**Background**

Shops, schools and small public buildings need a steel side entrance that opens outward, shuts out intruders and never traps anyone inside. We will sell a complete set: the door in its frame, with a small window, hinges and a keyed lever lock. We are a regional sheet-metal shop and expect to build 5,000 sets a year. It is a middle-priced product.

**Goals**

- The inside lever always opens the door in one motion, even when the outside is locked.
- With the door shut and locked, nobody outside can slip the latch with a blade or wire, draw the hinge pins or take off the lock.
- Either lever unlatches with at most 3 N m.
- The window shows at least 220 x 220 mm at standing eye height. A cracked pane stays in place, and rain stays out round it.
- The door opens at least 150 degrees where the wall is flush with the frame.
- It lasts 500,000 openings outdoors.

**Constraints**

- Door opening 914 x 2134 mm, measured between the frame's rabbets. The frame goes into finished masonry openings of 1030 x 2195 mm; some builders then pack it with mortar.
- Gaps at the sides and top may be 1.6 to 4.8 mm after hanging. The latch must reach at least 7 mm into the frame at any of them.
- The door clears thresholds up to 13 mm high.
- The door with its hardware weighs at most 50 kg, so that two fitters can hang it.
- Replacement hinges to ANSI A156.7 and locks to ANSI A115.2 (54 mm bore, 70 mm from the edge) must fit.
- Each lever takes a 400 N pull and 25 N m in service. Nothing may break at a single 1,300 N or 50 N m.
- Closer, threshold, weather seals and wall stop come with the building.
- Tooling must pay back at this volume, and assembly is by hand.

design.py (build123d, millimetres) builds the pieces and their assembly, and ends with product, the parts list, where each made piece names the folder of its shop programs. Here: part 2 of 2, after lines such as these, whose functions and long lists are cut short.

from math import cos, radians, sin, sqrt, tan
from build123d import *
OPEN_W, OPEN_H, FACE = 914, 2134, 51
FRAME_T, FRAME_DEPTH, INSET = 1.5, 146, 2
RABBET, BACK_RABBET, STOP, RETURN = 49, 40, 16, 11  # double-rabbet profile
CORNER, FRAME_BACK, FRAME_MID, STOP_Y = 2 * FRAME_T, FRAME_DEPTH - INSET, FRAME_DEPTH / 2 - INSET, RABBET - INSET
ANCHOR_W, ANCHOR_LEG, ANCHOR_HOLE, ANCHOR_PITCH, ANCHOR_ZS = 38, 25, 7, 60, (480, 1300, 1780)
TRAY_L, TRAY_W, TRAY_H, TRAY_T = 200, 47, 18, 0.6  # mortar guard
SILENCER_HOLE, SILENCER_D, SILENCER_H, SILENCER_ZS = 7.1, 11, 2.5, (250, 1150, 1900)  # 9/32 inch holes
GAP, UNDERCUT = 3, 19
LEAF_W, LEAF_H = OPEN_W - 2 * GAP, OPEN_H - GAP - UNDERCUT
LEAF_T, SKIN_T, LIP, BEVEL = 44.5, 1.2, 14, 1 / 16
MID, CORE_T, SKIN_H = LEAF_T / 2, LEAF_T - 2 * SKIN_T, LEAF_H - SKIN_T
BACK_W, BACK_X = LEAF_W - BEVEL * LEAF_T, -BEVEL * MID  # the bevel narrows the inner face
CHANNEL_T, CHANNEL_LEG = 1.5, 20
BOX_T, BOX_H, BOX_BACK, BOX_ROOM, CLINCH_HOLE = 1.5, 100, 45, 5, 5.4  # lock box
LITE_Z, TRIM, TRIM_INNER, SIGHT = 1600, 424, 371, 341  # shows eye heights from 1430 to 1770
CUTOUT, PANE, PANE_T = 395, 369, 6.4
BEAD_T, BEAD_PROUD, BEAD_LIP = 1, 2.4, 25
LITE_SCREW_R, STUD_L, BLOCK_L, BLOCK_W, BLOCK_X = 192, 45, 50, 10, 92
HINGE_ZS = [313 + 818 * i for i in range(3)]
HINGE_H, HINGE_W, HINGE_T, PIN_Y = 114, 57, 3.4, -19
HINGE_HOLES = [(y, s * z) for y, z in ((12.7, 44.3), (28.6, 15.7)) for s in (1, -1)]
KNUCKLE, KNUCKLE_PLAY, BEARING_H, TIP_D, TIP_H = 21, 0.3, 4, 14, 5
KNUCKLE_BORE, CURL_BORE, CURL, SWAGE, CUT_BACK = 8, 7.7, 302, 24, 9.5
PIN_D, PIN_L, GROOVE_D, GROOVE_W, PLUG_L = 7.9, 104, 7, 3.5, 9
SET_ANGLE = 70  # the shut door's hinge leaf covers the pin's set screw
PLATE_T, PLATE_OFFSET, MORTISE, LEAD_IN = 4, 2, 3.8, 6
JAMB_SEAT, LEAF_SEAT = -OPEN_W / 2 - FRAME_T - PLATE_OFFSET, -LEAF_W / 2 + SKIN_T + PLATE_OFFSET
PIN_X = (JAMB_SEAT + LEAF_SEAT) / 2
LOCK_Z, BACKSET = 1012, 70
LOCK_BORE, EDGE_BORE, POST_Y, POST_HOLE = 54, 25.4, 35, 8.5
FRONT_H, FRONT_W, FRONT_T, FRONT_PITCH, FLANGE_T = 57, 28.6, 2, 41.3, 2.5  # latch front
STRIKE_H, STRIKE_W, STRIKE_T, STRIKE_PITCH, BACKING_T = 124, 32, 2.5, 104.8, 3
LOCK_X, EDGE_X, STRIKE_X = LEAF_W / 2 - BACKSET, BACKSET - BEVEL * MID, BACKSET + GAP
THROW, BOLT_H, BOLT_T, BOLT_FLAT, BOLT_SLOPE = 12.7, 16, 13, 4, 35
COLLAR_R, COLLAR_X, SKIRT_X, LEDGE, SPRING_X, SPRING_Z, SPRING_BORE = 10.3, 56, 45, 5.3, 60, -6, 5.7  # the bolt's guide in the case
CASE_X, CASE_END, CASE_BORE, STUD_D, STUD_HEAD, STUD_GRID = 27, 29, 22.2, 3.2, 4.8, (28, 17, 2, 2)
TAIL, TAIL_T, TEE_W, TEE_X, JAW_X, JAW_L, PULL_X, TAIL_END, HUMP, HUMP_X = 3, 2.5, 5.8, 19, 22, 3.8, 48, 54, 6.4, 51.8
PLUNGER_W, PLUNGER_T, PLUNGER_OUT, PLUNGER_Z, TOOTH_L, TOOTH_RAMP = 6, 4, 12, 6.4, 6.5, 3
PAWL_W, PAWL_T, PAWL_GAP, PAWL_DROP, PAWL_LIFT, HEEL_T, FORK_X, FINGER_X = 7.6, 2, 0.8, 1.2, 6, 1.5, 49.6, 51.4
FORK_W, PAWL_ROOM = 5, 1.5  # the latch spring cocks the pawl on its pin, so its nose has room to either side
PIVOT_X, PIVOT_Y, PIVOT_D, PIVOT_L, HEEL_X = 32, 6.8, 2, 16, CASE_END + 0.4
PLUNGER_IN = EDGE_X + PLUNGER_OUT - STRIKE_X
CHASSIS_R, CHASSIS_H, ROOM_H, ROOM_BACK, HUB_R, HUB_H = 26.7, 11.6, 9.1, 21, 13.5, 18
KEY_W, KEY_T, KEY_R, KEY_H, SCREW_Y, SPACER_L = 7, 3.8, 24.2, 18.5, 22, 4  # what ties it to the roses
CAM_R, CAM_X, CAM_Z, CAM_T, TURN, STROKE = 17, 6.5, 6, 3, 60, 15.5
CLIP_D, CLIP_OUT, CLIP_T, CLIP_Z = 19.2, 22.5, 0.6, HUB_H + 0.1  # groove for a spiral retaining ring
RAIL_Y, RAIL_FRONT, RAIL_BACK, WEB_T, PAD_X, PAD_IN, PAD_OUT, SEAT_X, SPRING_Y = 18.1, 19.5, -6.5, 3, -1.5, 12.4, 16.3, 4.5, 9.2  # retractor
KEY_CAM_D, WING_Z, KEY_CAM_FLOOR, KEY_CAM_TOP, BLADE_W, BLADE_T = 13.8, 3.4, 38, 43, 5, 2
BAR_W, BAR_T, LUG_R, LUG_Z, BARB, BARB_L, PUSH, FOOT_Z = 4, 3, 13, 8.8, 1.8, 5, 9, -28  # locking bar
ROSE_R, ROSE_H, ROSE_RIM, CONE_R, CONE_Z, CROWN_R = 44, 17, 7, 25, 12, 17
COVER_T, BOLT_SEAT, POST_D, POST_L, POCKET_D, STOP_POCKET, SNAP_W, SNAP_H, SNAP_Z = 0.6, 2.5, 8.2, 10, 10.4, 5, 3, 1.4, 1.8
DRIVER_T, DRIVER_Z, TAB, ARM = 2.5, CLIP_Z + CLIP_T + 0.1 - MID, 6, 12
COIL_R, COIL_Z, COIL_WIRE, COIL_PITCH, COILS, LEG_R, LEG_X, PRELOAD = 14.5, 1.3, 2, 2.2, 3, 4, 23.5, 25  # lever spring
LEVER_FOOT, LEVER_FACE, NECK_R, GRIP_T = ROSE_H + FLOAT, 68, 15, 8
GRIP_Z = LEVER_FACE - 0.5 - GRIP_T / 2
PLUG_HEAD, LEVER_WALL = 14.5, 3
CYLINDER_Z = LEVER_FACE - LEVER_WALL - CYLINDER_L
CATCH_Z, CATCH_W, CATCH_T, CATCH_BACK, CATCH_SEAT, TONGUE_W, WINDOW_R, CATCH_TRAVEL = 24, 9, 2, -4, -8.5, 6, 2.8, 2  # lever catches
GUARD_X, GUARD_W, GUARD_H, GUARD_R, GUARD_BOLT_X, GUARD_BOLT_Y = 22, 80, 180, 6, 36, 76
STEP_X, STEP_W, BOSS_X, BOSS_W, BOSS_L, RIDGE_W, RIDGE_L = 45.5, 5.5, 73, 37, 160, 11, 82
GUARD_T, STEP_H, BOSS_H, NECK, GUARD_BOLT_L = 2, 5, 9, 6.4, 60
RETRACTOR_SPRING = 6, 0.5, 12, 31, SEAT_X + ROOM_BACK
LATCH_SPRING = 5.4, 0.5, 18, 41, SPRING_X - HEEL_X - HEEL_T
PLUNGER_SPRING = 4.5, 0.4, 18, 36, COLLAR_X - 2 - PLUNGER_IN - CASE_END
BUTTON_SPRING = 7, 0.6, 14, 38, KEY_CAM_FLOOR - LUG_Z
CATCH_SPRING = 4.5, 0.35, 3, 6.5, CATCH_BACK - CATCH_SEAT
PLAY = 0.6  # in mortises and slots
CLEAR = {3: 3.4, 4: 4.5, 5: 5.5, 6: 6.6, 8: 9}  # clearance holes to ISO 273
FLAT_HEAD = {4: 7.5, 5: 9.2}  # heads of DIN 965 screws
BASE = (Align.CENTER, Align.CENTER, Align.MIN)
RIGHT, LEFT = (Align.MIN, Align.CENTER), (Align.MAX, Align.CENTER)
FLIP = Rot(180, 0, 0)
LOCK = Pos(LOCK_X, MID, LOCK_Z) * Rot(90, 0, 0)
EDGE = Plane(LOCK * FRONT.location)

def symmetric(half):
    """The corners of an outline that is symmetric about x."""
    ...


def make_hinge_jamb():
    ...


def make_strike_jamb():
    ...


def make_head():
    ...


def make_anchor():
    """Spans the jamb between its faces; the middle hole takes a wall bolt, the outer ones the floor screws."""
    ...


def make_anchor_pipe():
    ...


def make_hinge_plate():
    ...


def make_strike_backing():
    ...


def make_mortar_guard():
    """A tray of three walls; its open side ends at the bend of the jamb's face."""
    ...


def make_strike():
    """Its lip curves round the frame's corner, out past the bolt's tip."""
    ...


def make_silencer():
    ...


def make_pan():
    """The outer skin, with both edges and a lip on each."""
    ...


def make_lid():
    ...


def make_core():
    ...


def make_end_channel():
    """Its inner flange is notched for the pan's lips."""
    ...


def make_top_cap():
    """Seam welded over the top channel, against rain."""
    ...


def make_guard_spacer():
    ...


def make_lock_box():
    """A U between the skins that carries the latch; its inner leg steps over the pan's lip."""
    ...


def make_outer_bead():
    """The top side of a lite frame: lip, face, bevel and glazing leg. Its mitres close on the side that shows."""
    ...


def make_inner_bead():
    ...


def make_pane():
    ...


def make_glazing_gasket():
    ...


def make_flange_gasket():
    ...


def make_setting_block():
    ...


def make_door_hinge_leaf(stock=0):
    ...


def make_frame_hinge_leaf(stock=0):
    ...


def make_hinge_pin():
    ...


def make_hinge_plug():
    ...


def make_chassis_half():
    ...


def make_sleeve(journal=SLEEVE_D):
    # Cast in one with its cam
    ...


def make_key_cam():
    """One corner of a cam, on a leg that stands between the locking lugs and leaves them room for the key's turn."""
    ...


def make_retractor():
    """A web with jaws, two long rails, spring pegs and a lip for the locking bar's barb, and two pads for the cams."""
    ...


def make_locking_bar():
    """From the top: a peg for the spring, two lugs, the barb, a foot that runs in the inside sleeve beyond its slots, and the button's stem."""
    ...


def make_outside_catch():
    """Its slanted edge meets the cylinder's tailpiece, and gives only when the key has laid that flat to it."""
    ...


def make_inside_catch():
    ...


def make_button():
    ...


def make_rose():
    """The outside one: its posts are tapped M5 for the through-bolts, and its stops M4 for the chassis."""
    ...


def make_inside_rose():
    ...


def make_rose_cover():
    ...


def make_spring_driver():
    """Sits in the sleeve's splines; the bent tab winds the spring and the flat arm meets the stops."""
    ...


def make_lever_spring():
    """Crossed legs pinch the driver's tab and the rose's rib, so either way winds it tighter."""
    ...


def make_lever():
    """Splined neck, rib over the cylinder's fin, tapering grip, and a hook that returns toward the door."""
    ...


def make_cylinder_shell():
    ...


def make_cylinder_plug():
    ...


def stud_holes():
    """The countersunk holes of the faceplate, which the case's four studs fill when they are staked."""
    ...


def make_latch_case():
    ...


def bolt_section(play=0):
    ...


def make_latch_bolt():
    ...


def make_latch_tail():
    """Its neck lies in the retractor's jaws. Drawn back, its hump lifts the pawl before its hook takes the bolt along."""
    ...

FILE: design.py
def make_plunger():
    """Drawn as it stands with the door open: its teeth lie against the bolt's collar, and one holds the pawl up."""
    notch, back = PLUNGER_SPRING[0] / 2 + 0.15, COLLAR_X - TOOTH_L
    half = [(EDGE_X + PLUNGER_OUT, PLUNGER_W / 2), (COLLAR_X, PLUNGER_W / 2), (COLLAR_X, LEDGE - PAWL_DROP), (COLLAR_X - TOOTH_RAMP, HUMP),
            (back, HUMP), (back, notch), (COLLAR_X - 2, notch)]
    with BuildPart() as part:
        with BuildSketch(Plane.XY.offset(BOLT_FLAT + 0.2)) as outline:
            Polygon(symmetric(half), align=None)
            fillet(outline.vertices().group_by(Axis.X)[-1], 1)
        extrude(amount=PLUNGER_T)
    return part.part


def pawl_casting():
    """The latch spring bears on its heel. Its forked nose straddles the tail's hump, and a finger rides on the plunger's tooth."""
    nose, low, eye = COLLAR_X - PAWL_GAP, LEDGE - PAWL_DROP, PIVOT_D / 2 + 1.3
    outline = [(HEEL_X, PIVOT_Y + 0.8), (HEEL_X, PIVOT_Y - eye), (PIVOT_X + 1.4, PIVOT_Y - eye), (PIVOT_X + 3.6, PIVOT_Y + 0.1), (nose, low), (nose, low + PAWL_T),
               (PIVOT_X + 2, PIVOT_Y + eye), (HEEL_X + 1, PIVOT_Y + eye)]
    r, side = LATCH_SPRING[0] / 2, -TAIL_T / 2 - 0.4
    with BuildPart() as part:
        with BuildSketch():
            Polygon(outline, align=None)
        extrude(amount=PAWL_W / 2, both=True)
        with BuildSketch():
            Polygon(outline, align=None)
            with Locations((FINGER_X, 0)):
                Rectangle(PAWL_T, CASE_BORE, align=RIGHT, mode=Mode.INTERSECT)
        extrude(amount=BOLT_FLAT + PLUNGER_T / 2)
        with BuildSketch(Plane.YZ.offset(HEEL_X)):
            Polygon((PIVOT_Y - eye, side), (-r, side), (-r, SPRING_Z - r), (r, SPRING_Z - r), (PIVOT_Y - eye, -PAWL_W / 2), align=None)
        extrude(amount=HEEL_T)
        with Locations((nose, 0)):
            Box(2 * (nose - FORK_X), CASE_BORE, FORK_W, mode=Mode.SUBTRACT)
    return part.part


def make_pawl():
    with BuildPart() as part:
        add(pawl_casting())
        with Locations((PIVOT_X, PIVOT_Y)):
            Hole(PIVOT_D / 2 + 0.1)
    return part.part


def make_faceplate():
    with BuildPart() as part:
        with BuildSketch():
            RectangleRounded(FRONT_H, FRONT_W, 1)
            add(bolt_section(PLAY / 2), mode=Mode.SUBTRACT)
            with Locations((0, BOLT_FLAT + 0.2 + PLUNGER_T / 2)):
                Rectangle(PLUNGER_W + PLAY, PLUNGER_T + PLAY, mode=Mode.SUBTRACT)
        extrude(amount=-FRONT_T)
        with GridLocations(FRONT_PITCH, 0, 2, 1):
            CounterSinkHole(CLEAR[4] / 2, FLAT_HEAD[4] / 2, counter_sink_angle=90)
        add(stud_holes(), mode=Mode.SUBTRACT)
    return part.part


def guard_pressing():
    """The guard before trimming: it steps over the frame's face, and a hipped boss clears the strike's lip."""
    left, right, flank, hip = GUARD_X - 10, GUARD_X + GUARD_W + 10, (BOSS_W - RIDGE_W) / 2, (BOSS_L - RIDGE_L) / 2
    with BuildPart() as part:
        with BuildSketch(Plane.XZ):
            with BuildLine():
                FilletPolyline((left, 0), (STEP_X, 0), (STEP_X + STEP_W, STEP_H), (right, STEP_H), radius=4)
                Polyline((right, STEP_H), (right, -5), (left, -5), (left, 0))
            make_face()
        extrude(amount=GUARD_H / 2 + 10, both=True)
        with Locations((BOSS_X, 0, STEP_H + BOSS_H / 2)):
            Wedge(BOSS_W, BOSS_H, BOSS_L, flank, hip, BOSS_W - flank, BOSS_L - hip, rotation=(90, 0, 0))
        fillet(part.edges().filter_by_position(Axis.Z, STEP_H + 1, STEP_H + BOSS_H + 1), 4)
        fillet([e for face in part.faces() for foot in face.inner_wires() for e in foot.edges()], 6)
        offset(amount=GUARD_T, openings=part.faces().filter_by(lambda face: face.normal_at().Z < 0.1))
    return part.part


def make_latch_guard():
    with BuildPart() as part:
        add(guard_pressing())
        with BuildSketch():
            with Locations((GUARD_X, 0)):
                RectangleRounded(GUARD_W, GUARD_H, GUARD_R, align=RIGHT)
            Circle(ROSE_R + 1, mode=Mode.SUBTRACT)
            with Locations((GUARD_BOLT_X, GUARD_BOLT_Y), (GUARD_BOLT_X, -GUARD_BOLT_Y)):
                Rectangle(NECK + 0.4, NECK + 0.4, mode=Mode.SUBTRACT)
        extrude(amount=2 * BOSS_H, both=True, mode=Mode.INTERSECT)
    return part.part


def tube(d, bore, length):
    with BuildPart() as part:
        Cylinder(d / 2, length, align=BASE)
        Hole(bore / 2)
    return part.part


def coil(d, wire, coils, free, fitted):
    return tube(d, d - 2 * wire, fitted)


def make_retractor_spring():
    return coil(*RETRACTOR_SPRING)


def make_latch_spring():
    return coil(*LATCH_SPRING)


def make_plunger_spring():
    return coil(*PLUNGER_SPRING)


def make_button_spring():
    return coil(*BUTTON_SPRING)


def make_catch_spring():
    return coil(*CATCH_SPRING)


def make_flat_screw(d, length):
    r = FLAT_HEAD[d] / 2
    with BuildPart() as part:
        with BuildSketch(Plane.XZ):
            Polygon((0, -length), (d / 2, -length), (d / 2, d / 2 - r), (r, 0), (0, 0), align=None)
        revolve()
        with PolarLocations(0, 2, angular_range=180):
            Box(0.8 * d, 0.2 * d, 0.8 * d, mode=Mode.SUBTRACT)
    return part.part


def make_pan_screw(d, length, head_d, head_h):
    with BuildPart() as part:
        Cylinder(head_d / 2, head_h, align=BASE)
        fillet(part.edges().sort_by(Axis.Z)[-1], head_h / 2)
        Cylinder(d / 2, length, rotation=FLIP, align=BASE)
        with Locations((0, 0, head_h)), PolarLocations(0, 2, angular_range=180):
            Box(0.8 * d, 0.2 * d, 0.8 * d, mode=Mode.SUBTRACT)
    return part.part


def make_set_screw(d, length):
    with BuildPart() as part:
        Cylinder(d / 2, length, rotation=FLIP, align=BASE)
        with BuildSketch():
            RegularPolygon(d / 4, 6, major_radius=False)
        extrude(amount=-0.4 * d, mode=Mode.SUBTRACT)
    return part.part


def make_weld_stud():
    with BuildPart() as part:
        Cylinder(6 / 2, STUD_L, rotation=FLIP, align=BASE)
        with Locations((0, 0, -STUD_L)):
            Hole(4 / 2, 14)
    return part.part


def make_retaining_ring():
    with BuildPart() as part:
        add(tube(CLIP_OUT, CLIP_D, CLIP_T))
        with Locations((0, CLIP_D / 2)):
            Box(2, CLIP_D, 2 * CLIP_T, mode=Mode.SUBTRACT)
    return part.part


def make_clinch_nut():
    with BuildPart() as part:
        Cylinder(7.9 / 2, 2, align=BASE)
        Cylinder(CLINCH_HOLE / 2, 0.9, rotation=FLIP, align=BASE)
        Hole(4 / 2)
    return part.part


def make_carriage_bolt():
    with BuildPart() as part:
        with BuildSketch(Plane.XZ):
            with BuildLine():
                Polyline((0, 3.8), (0, -GUARD_BOLT_L), (3, -GUARD_BOLT_L), (3, 0), (8.2, 0), (8.2, 0.6))
                TangentArc((0, 3.8), (8.2, 0.6), tangent=(1, 0))
            make_face()
        revolve()
        Box(NECK, NECK, 4, rotation=FLIP, align=BASE)
    return part.part


def make_lock_nut():
    with BuildPart() as part:
        Cylinder(9.4 / 2, 7, align=BASE)
        fillet(part.edges().sort_by(Axis.Z)[-1], 0.7)
        with BuildSketch():
            RegularPolygon(10 / 2, 6, major_radius=False)
        extrude(amount=5.2)
        Hole(6 / 2)
    return part.part


if __name__ == "__main__":
    sides = (1, -1)
    hinges = [Pos(PIN_X, PIN_Y, z) for z in HINGE_ZS]
    lite = Pos(0, MID, LITE_Z) * Rot(90, 0, 0)
    outer_beads, inner_beads = ([half * Pos(0, 0, MID) * Rot(0, 0, 90 * i) for i in range(4)] for half in (lite, lite * FLIP))
    halves = [LOCK, LOCK * FLIP]
    outside, inside = trims = [half * Pos(0, 0, MID) for half in halves]
    to_x, from_x = Rot(0, 90, 0), Rot(0, -90, 0)
    anchor, plate, tray, end_channel, silencer = make_anchor(), make_hinge_plate(), make_mortar_guard(), make_end_channel(), make_silencer()
    outer_bead, inner_bead, gasket, block = make_outer_bead(), make_inner_bead(), make_glazing_gasket(), make_setting_block()
    frame_leaf, door_leaf, pin, plug, screw = make_frame_hinge_leaf(), make_door_hinge_leaf(), make_hinge_pin(), make_hinge_plug(), make_flat_screw(5, 12)
    chassis, sleeve, cover, lever, pipe = make_chassis_half(), make_sleeve(), make_rose_cover(), make_lever(), make_anchor_pipe()
    anchors = [Pos(s * (OPEN_W / 2 + FACE - CORNER), FRAME_MID, z) * Rot(0, -90 * s, 0) for s in (-1, 1) for z in ANCHOR_ZS]
    assembly = Compound(children=[
        Pos(0, 0, OPEN_H) * make_head(),  # Head-1
        Pos(0, 0, UNDERCUT) * make_pan(),  # Pan-1
        Pos(0, LEAF_T - SKIN_T, UNDERCUT) * make_lid(),  # Lid-1
        Pos(0, SKIN_T, UNDERCUT) * make_core(),  # Core-1
        *[Pos(BACK_X, MID, UNDERCUT + z) * end_channel for z in (CHANNEL_LEG, SKIN_H)],  # End channel
        Pos(0, 0, UNDERCUT + SKIN_H) * make_top_cap(),  # Top cap-1
        LOCK * make_lock_box(),  # Lock box-1

        *[EDGE * Pos(s * FRONT_PITCH / 2, 0, -FRONT_T - FLANGE_T - BOX_T) * FLIP * make_clinch_nut() for s in sides],  # Clinch nut
        *[place * outer_bead for place in outer_beads],  # Outer bead
        *[place * inner_bead for place in inner_beads],  # Inner bead
        *[place * Pos(0, LITE_SCREW_R, BEAD_PROUD - BEAD_T) * make_weld_stud() for place in outer_beads],  # Weld stud
        *[place * Pos(0, LITE_SCREW_R, BEAD_PROUD) * make_pan_screw(4, 12, 8, 3.1) for place in inner_beads],  # Lite screw
        lite * make_pane(),  # Pane-1
        *[half * Pos(0, 0, PANE_T / 2) * gasket for half in (lite, lite * FLIP)],  # Glazing gasket
        lite * Pos(0, 0, MID) * make_flange_gasket(),  # Flange gasket-1
        *[lite * Pos(s * BLOCK_X, -(CUTOUT + PANE) / 4) * block for s in sides],  # Setting block
        *[place * anchor for place in anchors],  # Anchor

        *[Pos(s * (OPEN_W + FACE) / 2, FRAME_MID) * anchor for s in (-1, 1)],  # Anchor
        *[place * Pos(0, 0, FRAME_T) * pipe for place in anchors],  # Anchor pipe
        Pos(-OPEN_W / 2, 0) * make_hinge_jamb(),  # Hinge jamb-1
        *[Pos(JAMB_SEAT + PLATE_OFFSET, MID, z) * Rot(0, 180, 0) * plate for z in HINGE_ZS],  # Hinge plate
        *[Pos(LEAF_SEAT - PLATE_OFFSET, MID, z) * plate for z in HINGE_ZS],  # Hinge plate
        *[Pos(-OPEN_W / 2 - FRAME_T - TRAY_H, MID, z) * to_x * tray for z in HINGE_ZS],  # Mortar guard
        Pos(OPEN_W / 2 + FRAME_T + TRAY_H, MID, LOCK_Z) * from_x * tray,  # Mortar guard-4
        *[place * frame_leaf for place in hinges],  # Frame hinge leaf
        *[place * door_leaf for place in hinges],  # Door hinge leaf
        *[place * Pos(0, 0, HINGE_H / 2) * pin for place in hinges],  # Hinge pin
        *[place * FLIP * Pos(0, 0, HINGE_H / 2) * plug for place in hinges],  # Hinge plug
        *[end * Pos(0, 0, KNUCKLE - HINGE_H / 2) * tube(15, KNUCKLE_BORE, BEARING_H) for place in hinges for end in (place, place * FLIP)],  # Thrust bearing
        *[place * Rot(0, 0, SET_ANGLE) * Pos(GROOVE_D / 2 + 4, 0) * to_x * make_set_screw(3, 4) for place in hinges],  # Pin set screw
        *[Pos(JAMB_SEAT + HINGE_T, y, z + dz) * to_x * screw for z in HINGE_ZS for y, dz in HINGE_HOLES],  # Hinge screw
        *[Pos(LEAF_SEAT - HINGE_T, y, z + dz) * from_x * screw for z in HINGE_ZS for y, dz in HINGE_HOLES],  # Hinge screw
        LOCK * make_latch_case(),  # Latch case-1
        LOCK * make_latch_bolt(),  # Latch bolt-1
        LOCK * make_latch_tail(),  # Latch tail-1
        LOCK * Pos(HEEL_X + HEEL_T, 0, SPRING_Z) * to_x * make_latch_spring(),  # Latch spring-1
        LOCK * make_pawl(),  # Pawl-1
        LOCK * Pos(PIVOT_X, PIVOT_Y, -PIVOT_L / 2) * tube(PIVOT_D, 1.2, PIVOT_L),  # Pawl pin-1
        LOCK * Pos(-PLUNGER_IN, 0) * make_plunger(),  # Plunger-1
        LOCK * Pos(CASE_END, 0, PLUNGER_Z) * to_x * make_plunger_spring(),  # Plunger spring-1
        EDGE * make_faceplate(),  # Faceplate-1
        *[EDGE * Pos(s * FRONT_PITCH / 2, 0) * make_flat_screw(4, 10) for s in sides],  # Latch screw
        *[half * chassis for half in halves],  # Chassis half
        *[LOCK * FLIP * Pos(0, s * SCREW_Y, CHASSIS_H) * make_pan_screw(4, 35, 8, 3.1) for s in sides],  # Chassis screw
        *[LOCK * Pos(0, s * SCREW_Y, CHASSIS_H) * tube(8, 4.3, SPACER_L) for s in sides],  # Chassis spacer
        *[half * sleeve for half in halves],  # Sleeve
        *[half * Pos(0, 0, CLIP_Z + 0.05) * make_retaining_ring() for half in halves],  # Retaining ring
        LOCK * make_retractor(),  # Retractor-1
        *[LOCK * Pos(-ROOM_BACK, s * SPRING_Y) * to_x * make_retractor_spring() for s in sides],  # Retractor spring
        LOCK * make_key_cam(),  # Key cam-1
        LOCK * make_locking_bar(),  # Locking bar-1
        LOCK * Pos(0, 0, LUG_Z) * make_button_spring(),  # Button spring-1
        inside * Pos(0, 0, LEVER_FACE - LEVER_WALL) * make_button(),  # Button-1
        *[trim * Pos(0, 0, DRIVER_Z) * make_spring_driver() for trim in trims],  # Spring driver
        *[trim * Pos(0, 0, COIL_Z) * make_lever_spring() for trim in trims],  # Lever spring
        outside * make_rose(),  # Rose-1
        inside * make_inside_rose(),  # Inside rose-1
        *[inside * Pos(0, s * POST_Y, BOLT_SEAT) * make_pan_screw(5, 50, 9.5, 3.7) for s in sides],  # Rose screw
        *[trim * cover for trim in trims],  # Rose cover
        *[trim * lever for trim in trims],  # Lever
        outside * Pos(0, 0, CATCH_Z) * make_outside_catch(),  # Outside catch-1
        inside * Pos(0, 0, CATCH_Z) * make_inside_catch(),  # Inside catch-1
        *[trim * Pos(CATCH_SEAT, 0, CATCH_Z) * to_x * make_catch_spring() for trim in trims],  # Catch spring
        outside * Pos(0, 0, CYLINDER_Z) * make_cylinder_shell(),  # Cylinder shell-1
        outside * Pos(0, 0, CYLINDER_Z) * make_cylinder_plug(),  # Cylinder plug-1
        outside * make_latch_guard(),  # Latch guard-1
        *[LOCK * Pos(GUARD_BOLT_X, s * GUARD_BOLT_Y, -CORE_T / 2) * make_guard_spacer() for s in sides],  # Guard spacer
        *[outside * Pos(GUARD_BOLT_X, s * GUARD_BOLT_Y, GUARD_T) * make_carriage_bolt() for s in sides],  # Carriage bolt
        *[inside * Pos(GUARD_BOLT_X, s * GUARD_BOLT_Y) * tube(12, 6.4, 1.6) for s in sides],  # Washer
        *[inside * Pos(GUARD_BOLT_X, s * GUARD_BOLT_Y, 1.6) * make_lock_nut() for s in sides],  # Lock nut
        Pos(OPEN_W / 2, MID, LOCK_Z) * make_strike(),  # Strike-1
        *[Pos(OPEN_W / 2, MID, LOCK_Z + s * STRIKE_PITCH / 2) * from_x * screw for s in sides],  # Strike screw
        Pos(OPEN_W / 2 + FRAME_T, MID, LOCK_Z) * make_strike_backing(),  # Strike backing-1
        *[Pos((OPEN_W - STOP) / 2, STOP_Y, z) * Rot(90, 0, 0) * silencer for z in SILENCER_ZS],  # Silencer
        Pos(OPEN_W / 2, 0) * make_strike_jamb(),  # Strike jamb-1
    ])

    def some(name, last, first=1):
        return [f"{name}-{i}" for i in range(first, last + 1)]

    def put(copies, way=None, travel=80):
        return {"put": [copies] if isinstance(copies, str) else copies} | ({"from": way, "travel": travel} if way else {})

    def made(material, finish, *names):
        return {name: {"folder": name.lower().replace(" ", "_"), "material": material, "finish": finish} for name in names}

    def stainless(name):
        return {"bought": name, "material": "stainless steel 304", "finish": "stainless steel"}

    def fastener(name, d, pitch, start, end, male=True):
        return stainless(name) | {"threads": [{"male": male, "d": d, "pitch": pitch, "from": [0, 0, start], "to": [0, 0, end]}]}

    def at(place, x=0, y=0, z=0):
        return list((place * Pos(x, y, z)).position)

    YELLOW, BLUE = "#c9aa00 paint", "#2a4a58 paint"
    OUT, IN, UP, DOWN, WEST, EAST = [0, -1, 0], [0, 1, 0], [0, 0, 1], [0, 0, -1], [-1, 0, 0], [1, 0, 0]
    glass, cylinder = f"laminated safety glass rated for doors {PANE} x {PANE} x {PANE_T}", "six-pin key-in-lever cylinder with two keys"
    roses, levers, catches = ("Rose-1", "Inside rose-1"), ("outside lever", "inside lever"), ("outside catch", "inside catch")
    outside_catch_in, inside_catch_in = ({"aside": {copy: [-CATCH_TRAVEL, 0, 0]}} for copy in ("Outside catch-1", "Inside catch-1"))
    product = {
        "name": "Outswing hollow steel door with vision lite",
        "yearly": 5000,
        "pieces": {
            **made("galvanised steel DX51D", BLUE, "Hinge jamb", "Strike jamb", "Head", "Anchor", "Mortar guard"),
            **made("galvanised steel DX51D", YELLOW, "Pan", "Lid", "End channel", "Top cap", "Lock box", "Outer bead", "Inner bead"),
            **made("mild steel S235", "grey paint", "Hinge plate", "Strike backing", "Anchor pipe", "Guard spacer"),
            **made("stainless steel 304", "stainless steel", "Frame hinge leaf", "Door hinge leaf", "Hinge pin", "Hinge plug"),
            **made("case-hardening steel 16MnCr5", "zinc steel", "Spring driver", "Locking bar"),
            **made("stainless steel 304", "stainless steel", "Strike", "Faceplate", "Latch bolt", "Latch tail", "Plunger", "Pawl"),
            **made("stainless steel 304", "stainless steel", "Sleeve", "Outside catch", "Inside catch", "Rose cover"),
            **made("stainless steel 304", "polished stainless steel", "Latch guard"),
            **made("zinc", "zinc", "Chassis half", "Rose", "Inside rose", "Key cam"),
            "Latch case": {"folder": "latch_case", "material": "zinc", "finish": "zinc", "set": True},
            **made("zinc", "satin chrome", "Lever"),
            **made("brass C360", "satin chrome", "Button"),
            **made("sintered steel", "blackened steel", "Retractor"),
            **made("stainless steel 304", "stainless steel", "Retractor spring", "Latch spring", "Plunger spring", "Button spring", "Catch spring"),
            **made("spring steel", "zinc steel", "Lever spring"),
            **made("foam", "white foam", "Core"),
            **made("foam", "black foam", "Glazing gasket", "Flange gasket"),
            **made("rubber EPDM", "grey rubber", "Silencer", "Setting block"),
            "Pane": {"bought": glass, "material": "glass", "finish": "clear"},
            "Cylinder shell": {"bought": cylinder, "material": "brass C360", "finish": "brass"},
            "Cylinder plug": {"bought": cylinder, "material": "brass C360", "finish": "satin chrome"},
            "Thrust bearing": stainless("shielded stainless thrust ball bearing for hinges 8 x 15 x 4") | {"material": "stainless steel 420"},
            "Hinge screw": fastener("DIN 965 flat head screw M5x12", 5, 0.8, -2.1, -12),
            "Strike screw": fastener("DIN 965 flat head screw M5x12", 5, 0.8, -2.1, -12),
            "Latch screw": fastener("DIN 965 flat head screw M4x10", 4, 0.7, -1.8, -10),
            "Carriage bolt": fastener(f"DIN 603 carriage bolt M6x{GUARD_BOLT_L}", 6, 1, 18 - GUARD_BOLT_L, -GUARD_BOLT_L),
            "Weld stud": fastener("tapped weld stud 6 x 45, M4", 4, 0.7, -STUD_L, 14 - STUD_L, False) | {"material": "mild steel S235", "finish": "steel"},
            "Chassis spacer": {"bought": "round spacer 4.3 x 8 x 4", "material": "mild steel S235", "finish": "zinc steel"},
            "Retaining ring": {"bought": "single-turn spiral retaining ring for a shaft of 20, 0.6 thick", "material": "stainless spring steel 301", "finish": "stainless steel", "flexible": True},
            "Pawl pin": stainless("ISO 8752 spring pin 2 x 16"),
            "Clinch nut": {"bought": "CLINCH M4"},
            "Lite screw": {"bought": "ISO7045 M4x12"},
            "Chassis screw": {"bought": "ISO7045 M4x35"},
            "Rose screw": stainless("ISO7045 M5x50"),
            "Pin set screw": stainless("ISO4026 M3x4"),
            "Washer": stainless("ISO7089 M6"),
            "Lock nut": stainless("ISO7040 M6"),
        },
        "bodies": {
            "frame": ["Hinge jamb-1"],
            "leaf": [*some("Hinge plate", 6, 4), *some("Door hinge leaf", 3), *some("Hinge screw", 24, 13),
                     *[f"{name}-1" for name in ("Pan", "Lid", "Core", "Top cap", "Lock box", "Pane", "Flange gasket", "Latch case", "Latch spring",
                                                "Pawl pin", "Plunger spring", "Faceplate", "Rose", "Inside rose", "Latch guard")],
                     *[copy for name in ("Outer bead", "Inner bead", "Weld stud", "Lite screw") for copy in some(name, 4)],
                     *[copy for name in ("End channel", "Clinch nut", "Glazing gasket", "Setting block", "Latch screw", "Chassis half", "Chassis screw",
                                         "Chassis spacer", "Retractor spring", "Lever spring", "Rose screw", "Rose cover", "Guard spacer", "Carriage bolt",
                                         "Washer", "Lock nut") for copy in some(name, 2)]],
            "outside lever": ["Lever-1", "Sleeve-1", "Retaining ring-1", "Spring driver-1", "Catch spring-1", "Cylinder shell-1", "Button spring-1"],
            "inside lever": ["Lever-2", "Sleeve-2", "Retaining ring-2", "Spring driver-2", "Catch spring-2"],
            "outside catch": ["Outside catch-1"],
            "inside catch": ["Inside catch-1"],
            "key": ["Cylinder plug-1", "Key cam-1"],
            "button": ["Locking bar-1", "Button-1"],
            "retractor": ["Retractor-1", "Latch tail-1"],
            "bolt": ["Latch bolt-1"],
            "plunger": ["Plunger-1"],
            "pawl": ["Pawl-1"],
        },
        "joins": [
            # Frame: arc-welded mitres, spot-welded anchors, projection-welded plates, tacked mortar guards
            *[[copy, "Hinge jamb-1", "weld"] for copy in ["Head-1", "Anchor-7", *some("Anchor", 3), *some("Hinge plate", 3), *some("Mortar guard", 3)]],
            *[[copy, "Strike jamb-1", "weld"] for copy in ["Head-1", "Anchor-8", *some("Anchor", 6, 4), "Strike backing-1", "Mortar guard-4"]],
            *[[f"Anchor pipe-{i}", f"Anchor-{i}", "weld"] for i in range(1, 7)],
            *[[copy, "Strike jamb-1", "snap"] for copy in some("Silencer", 3)],
            *[[f"Hinge plug-{i}", f"Frame hinge leaf-{i}", "press"] for i in (1, 2, 3)],
            # Leaf: plates, lock box and spacers are welded into the open pan; lid and cap are arc welded along their edges from outside, and dressed
            *[[copy, "Pan-1", "weld"] for copy in ["Lid-1", "Top cap-1", "Lock box-1", *some("End channel", 2), *some("Guard spacer", 2), *some("Hinge plate", 6, 4)]],
            *[[copy, "Lid-1", "weld"] for copy in ["Top cap-1", *some("End channel", 2)]],
            *[["Core-1", copy, "glue"] for copy in ("Pan-1", "Lid-1")],
            *[[copy, "Lock box-1", "press"] for copy in some("Clinch nut", 2)],
            # Lite: TIG-welded mitres, stud welds, self-adhesive gaskets
            *[[f"{bead}-{i}", f"{bead}-{i % 4 + 1}", "weld"] for bead in ("Outer bead", "Inner bead") for i in (1, 2, 3, 4)],
            *[[f"Weld stud-{i}", f"Outer bead-{i}", "weld"] for i in (1, 2, 3, 4)],
            *[[copy, "Pane-1", "glue"] for copy in some("Glazing gasket", 2) + some("Setting block", 2)],
            *[["Glazing gasket-1", copy, "glue"] for copy in some("Outer bead", 4)],
            ["Flange gasket-1", "Pan-1", "glue"],
            # Lock
            ["Latch case-1", "Faceplate-1", "stake"],
            ["Pawl pin-1", "Latch case-1", "press"],
            *[[f"Rose cover-{i}", rose, "snap"] for i, rose in enumerate(roses, 1)],
        ],
        "joints": [
            {"name": "swing", "type": "hinge", "on": "frame", "moves": "leaf", "at": at(hinges[1]), "axis": DOWN, "range": [0, 175],
             "after": {"outside lever": TURN}},
            {"name": "outside lever", "type": "hinge", "on": "leaf", "moves": "outside lever", "at": at(outside), "axis": OUT, "range": [-TURN, TURN]},
            {"name": "inside lever", "type": "hinge", "on": "leaf", "moves": "inside lever", "at": at(inside), "axis": OUT, "range": [-TURN, TURN]},
            {"name": "key", "type": "hinge", "on": "outside lever", "moves": "key", "at": at(outside, z=CYLINDER_Z), "axis": OUT, "range": [0, TURN]},
            {"name": "outside catch", "type": "slide", "on": "outside lever", "moves": "outside catch", "at": at(outside, z=CATCH_Z), "axis": WEST,
             "range": [0, CATCH_TRAVEL], "after": {"key": TURN}},
            {"name": "inside catch", "type": "slide", "on": "inside lever", "moves": "inside catch", "at": at(inside, z=CATCH_Z), "axis": WEST, "range": [0, CATCH_TRAVEL]},
            {"name": "button", "type": "slide", "on": "outside lever", "moves": "button", "at": at(LOCK), "axis": OUT, "range": [0, PUSH],
             "holds_by": ["Locking bar-1", "Retractor-1"]},
            {"name": "retractor", "type": "slide", "on": "leaf", "moves": "retractor", "at": at(LOCK), "axis": WEST, "range": [0, STROKE]},
            {"name": "bolt", "type": "slide", "on": "leaf", "moves": "bolt", "at": at(LOCK, EDGE_X), "axis": WEST, "range": [0, THROW]},
            {"name": "plunger", "type": "slide", "on": "leaf", "moves": "plunger", "at": at(LOCK, EDGE_X, 0, PLUNGER_Z), "axis": WEST, "range": [-PLUNGER_IN, THROW - PLUNGER_IN]},
            {"name": "pawl", "type": "hinge", "on": "leaf", "moves": "pawl", "at": at(LOCK, PIVOT_X, PIVOT_Y), "axis": OUT, "range": [0, PAWL_LIFT]},
        ],
        "stops": [
            *[{"joint": joint, "at": s * TURN, "between": [f"Spring driver-{i}", roses[i - 1]]} for i, joint in enumerate(levers, 1) for s in sides],
            *[{"joint": catch, "at": 0, "between": [f"{catch.capitalize()}-1", f"Lever-{i}"]} for i, catch in enumerate(catches, 1)],
            {"joint": "button", "at": 0, "between": ["Button-1", "Lever-2"]},
            {"joint": "button", "at": PUSH, "between": ["Locking bar-1", "Sleeve-1"]},
            {"joint": "bolt", "at": 0, "between": ["Latch bolt-1", "Faceplate-1"]},
        ],
        "followers": [
            {"joint": "retractor", "between": ["Retractor-1", "Sleeve-1", "Sleeve-2", "Key cam-1", "Locking bar-1"], "toward": -1},
            {"joint": "bolt", "between": ["Latch bolt-1", "Latch tail-1", "Strike-1"], "toward": -1},
            {"joint": "plunger", "between": ["Plunger-1", "Latch bolt-1", "Strike-1"], "toward": -1},
            {"joint": "pawl", "between": ["Pawl-1", "Latch tail-1", "Latch bolt-1", "Plunger-1"], "toward": -1},
        ],
        "springs": [
            {"copy": "Latch spring-1", "from": ["pawl", at(LOCK, HEEL_X + HEEL_T, 0, SPRING_Z)], "to": ["bolt", at(LOCK, SPRING_X, 0, SPRING_Z)]},
            {"copy": "Plunger spring-1", "from": ["leaf", at(LOCK, CASE_END, 0, PLUNGER_Z)], "to": ["plunger", at(LOCK, CASE_END + PLUNGER_SPRING[-1], 0, PLUNGER_Z)]},
            *[{"copy": f"Catch spring-{i + 1}", "from": [levers[i], at(trim, CATCH_SEAT, 0, CATCH_Z)], "to": [catches[i], at(trim, CATCH_BACK, 0, CATCH_Z)]}
              for i, trim in enumerate(trims)],
            {"copy": "Button spring-1", "from": ["key", at(LOCK, z=KEY_CAM_FLOOR)], "to": ["button", at(LOCK, z=LUG_Z)]},
            *[{"copy": f"Retractor spring-{i}", "from": ["leaf", at(LOCK, -ROOM_BACK, s * SPRING_Y)], "to": ["retractor", at(LOCK, SEAT_X, s * SPRING_Y)]}
              for i, s in enumerate(sides, 1)],
            *[{"copy": f"Lever spring-{i}", "from": ["leaf", at(trim, -LEG_X, -LEG_R, COIL_Z + COILS * COIL_PITCH)],
               "to": [body, at(trim, -LEG_X, LEG_R, COIL_Z)], "window": True} for i, trim, body in ((1, outside, "outside lever"), (2, inside, "inside lever"))],
        ],
        "order": [
            *[{"group": f"anchor {i}", "steps": [put(f"Anchor-{i}"), put(f"Anchor pipe-{i}", EAST if i < 4 else WEST)]} for i in range(1, 7)],
            put(["Hinge jamb-1", "Strike jamb-1"]), put(some("Hinge plate", 3) + ["Strike backing-1"], UP, OPEN_H), put(some("Mortar guard", 3), WEST, 25),
            put("Mortar guard-4", EAST, 25), *[put(f"@anchor {i}", UP, OPEN_H) for i in range(1, 7)], put(some("Anchor", 8, 7), DOWN), put("Head-1", UP),
            put("Strike-1", WEST), put(some("Strike screw", 2), WEST), put(some("Silencer", 3), OUT, 12),

            put(some("Frame hinge leaf", 3), EAST), put(some("Hinge screw", 12), EAST), put(some("Hinge plug", 3), DOWN),
            {"group": "lock box", "steps": [put("Lock box-1"), put(some("Clinch nut", 2), list(-EDGE.z_dir), 10)]},
            {"group": "outer lite frame", "steps": [*map(put, some("Outer bead", 4), (None, WEST, DOWN, EAST)), put(some("Weld stud", 4), IN)]},
            {"group": "inner lite frame", "steps": [*map(put, some("Inner bead", 4), (None, WEST, UP, EAST))]},
            {"group": "bolt", "steps": [put("Latch bolt-1"), put("Latch tail-1", UP), put("Latch spring-1", WEST)]},
            {"group": "latch", "steps": [put("Latch case-1"), *[put(copy, EAST) for copy in ("Plunger spring-1", "Plunger-1", "Pawl-1")], put("Pawl pin-1", OUT),
                                         put("@bolt", EAST), put("Faceplate-1", EAST)]},
            {"group": "inside hub", "steps": [put("Chassis half-2"), put("Sleeve-2", OUT), put("Retaining ring-2", IN), put("Catch spring-2", EAST), put("Inside catch-1", EAST)]},
            {"group": "lock", "steps": [
                put("Chassis half-1"), put("Sleeve-1", IN), put("Retaining ring-1", OUT), *[put(copy, IN) for copy in ("Key cam-1", "Button spring-1", "Locking bar-1")],
                {"put": ["Retractor-1"], "path": [[-5, 0, 0], [0, 110, 0]]}, put(some("Retractor spring", 2), IN), put("@inside hub", IN, 100),
                *[put(copy, OUT) for copy in ("Spring driver-1", "Lever spring-1", some("Chassis spacer", 2), "Rose-1")], put(some("Chassis screw", 2), IN),
                put("Rose cover-1", OUT), put("Catch spring-1", EAST), put("Outside catch-1", EAST), put(["Cylinder shell-1", "Cylinder plug-1"], OUT),
                put("Lever-1", OUT) | outside_catch_in]},  # with the key turned

            {"group": "leaf", "steps": [
                put("Pan-1"), put(some("Hinge plate", 6, 4), EAST), put("@lock box", UP, LEAF_H), put(some("Guard spacer", 2), IN),
                put("End channel-1", DOWN), put("End channel-2", UP), put("Core-1", IN), put("Lid-1", IN), put("Top cap-1", UP),
                put("Flange gasket-1", OUT), put("@outer lite frame", OUT), put("Glazing gasket-1", IN), put(some("Setting block", 2), IN), put("Pane-1", IN),
                put("Glazing gasket-2", IN), put("@inner lite frame", IN), put(some("Lite screw", 4), IN),
                put("@latch", EAST), put(some("Latch screw", 2), list(EDGE.z_dir)), put("@lock", OUT, 130),
                *[put(copy, IN) | inside_catch_in for copy in ("Spring driver-2", "Lever spring-2", "Inside rose-1")], put(some("Rose screw", 2), IN),
                put("Rose cover-2", IN) | inside_catch_in, put("Button-1", IN), put("Lever-2", IN) | inside_catch_in,
                put("Latch guard-1", EAST), put(some("Carriage bolt", 2), OUT), put(some("Washer", 2), IN), put(some("Lock nut", 2), IN),
                put(some("Door hinge leaf", 3), WEST), put(some("Hinge screw", 24, 13), WEST)]},
            {"put": ["@leaf"], "turn": {"at": at(hinges[1]), "axis": DOWN, "angle": 90}, "path": [[0, -40, 0]]},  # hung while open, then swung shut
            put(some("Thrust bearing", 6), OUT), put(some("Hinge pin", 3), UP, 120),
            put(some("Pin set screw", 3), [cos(radians(SET_ANGLE)), sin(radians(SET_ANGLE)), 0], 5),  # with the door open
        ],
        "show": [
            {"move": {"outside lever": TURN}, "seconds": 0.8}, {"move": {"swing": 20}, "seconds": 0.6}, {"move": {"swing": 95, "outside lever": 0}, "seconds": 1.3},
            {"move": {"inside lever": TURN}, "seconds": 0.5}, {"move": {"inside lever": 0}, "seconds": 0.4},
            {"move": {"swing": 4}, "seconds": 1.5}, {"move": {"swing": 0}, "seconds": 0.5}, {"move": {"button": PUSH}, "seconds": 0.4},
        ],
        "spec": {
            "size": [OPEN_W + 2 * FACE, LEVER_FACE + FRAME_BACK, OPEN_H + FACE],
            "grams": 65000,
            "work": [{"drive": drive, "by": by, "out": "bolt", "travel": THROW} for drive, by in (("outside lever", "hand"), ("inside lever", "hand"), ("key", "finger"))],
            "loads": [{"on": "Lever-1", "newtons": 400, "way": OUT, "at": at(outside, -50, 0, GRIP_Z)}, {"joint": "outside lever", "newton_metres": 25}],
        },
        "stands": False,
        "mounted": some("Anchor", 8),
    }
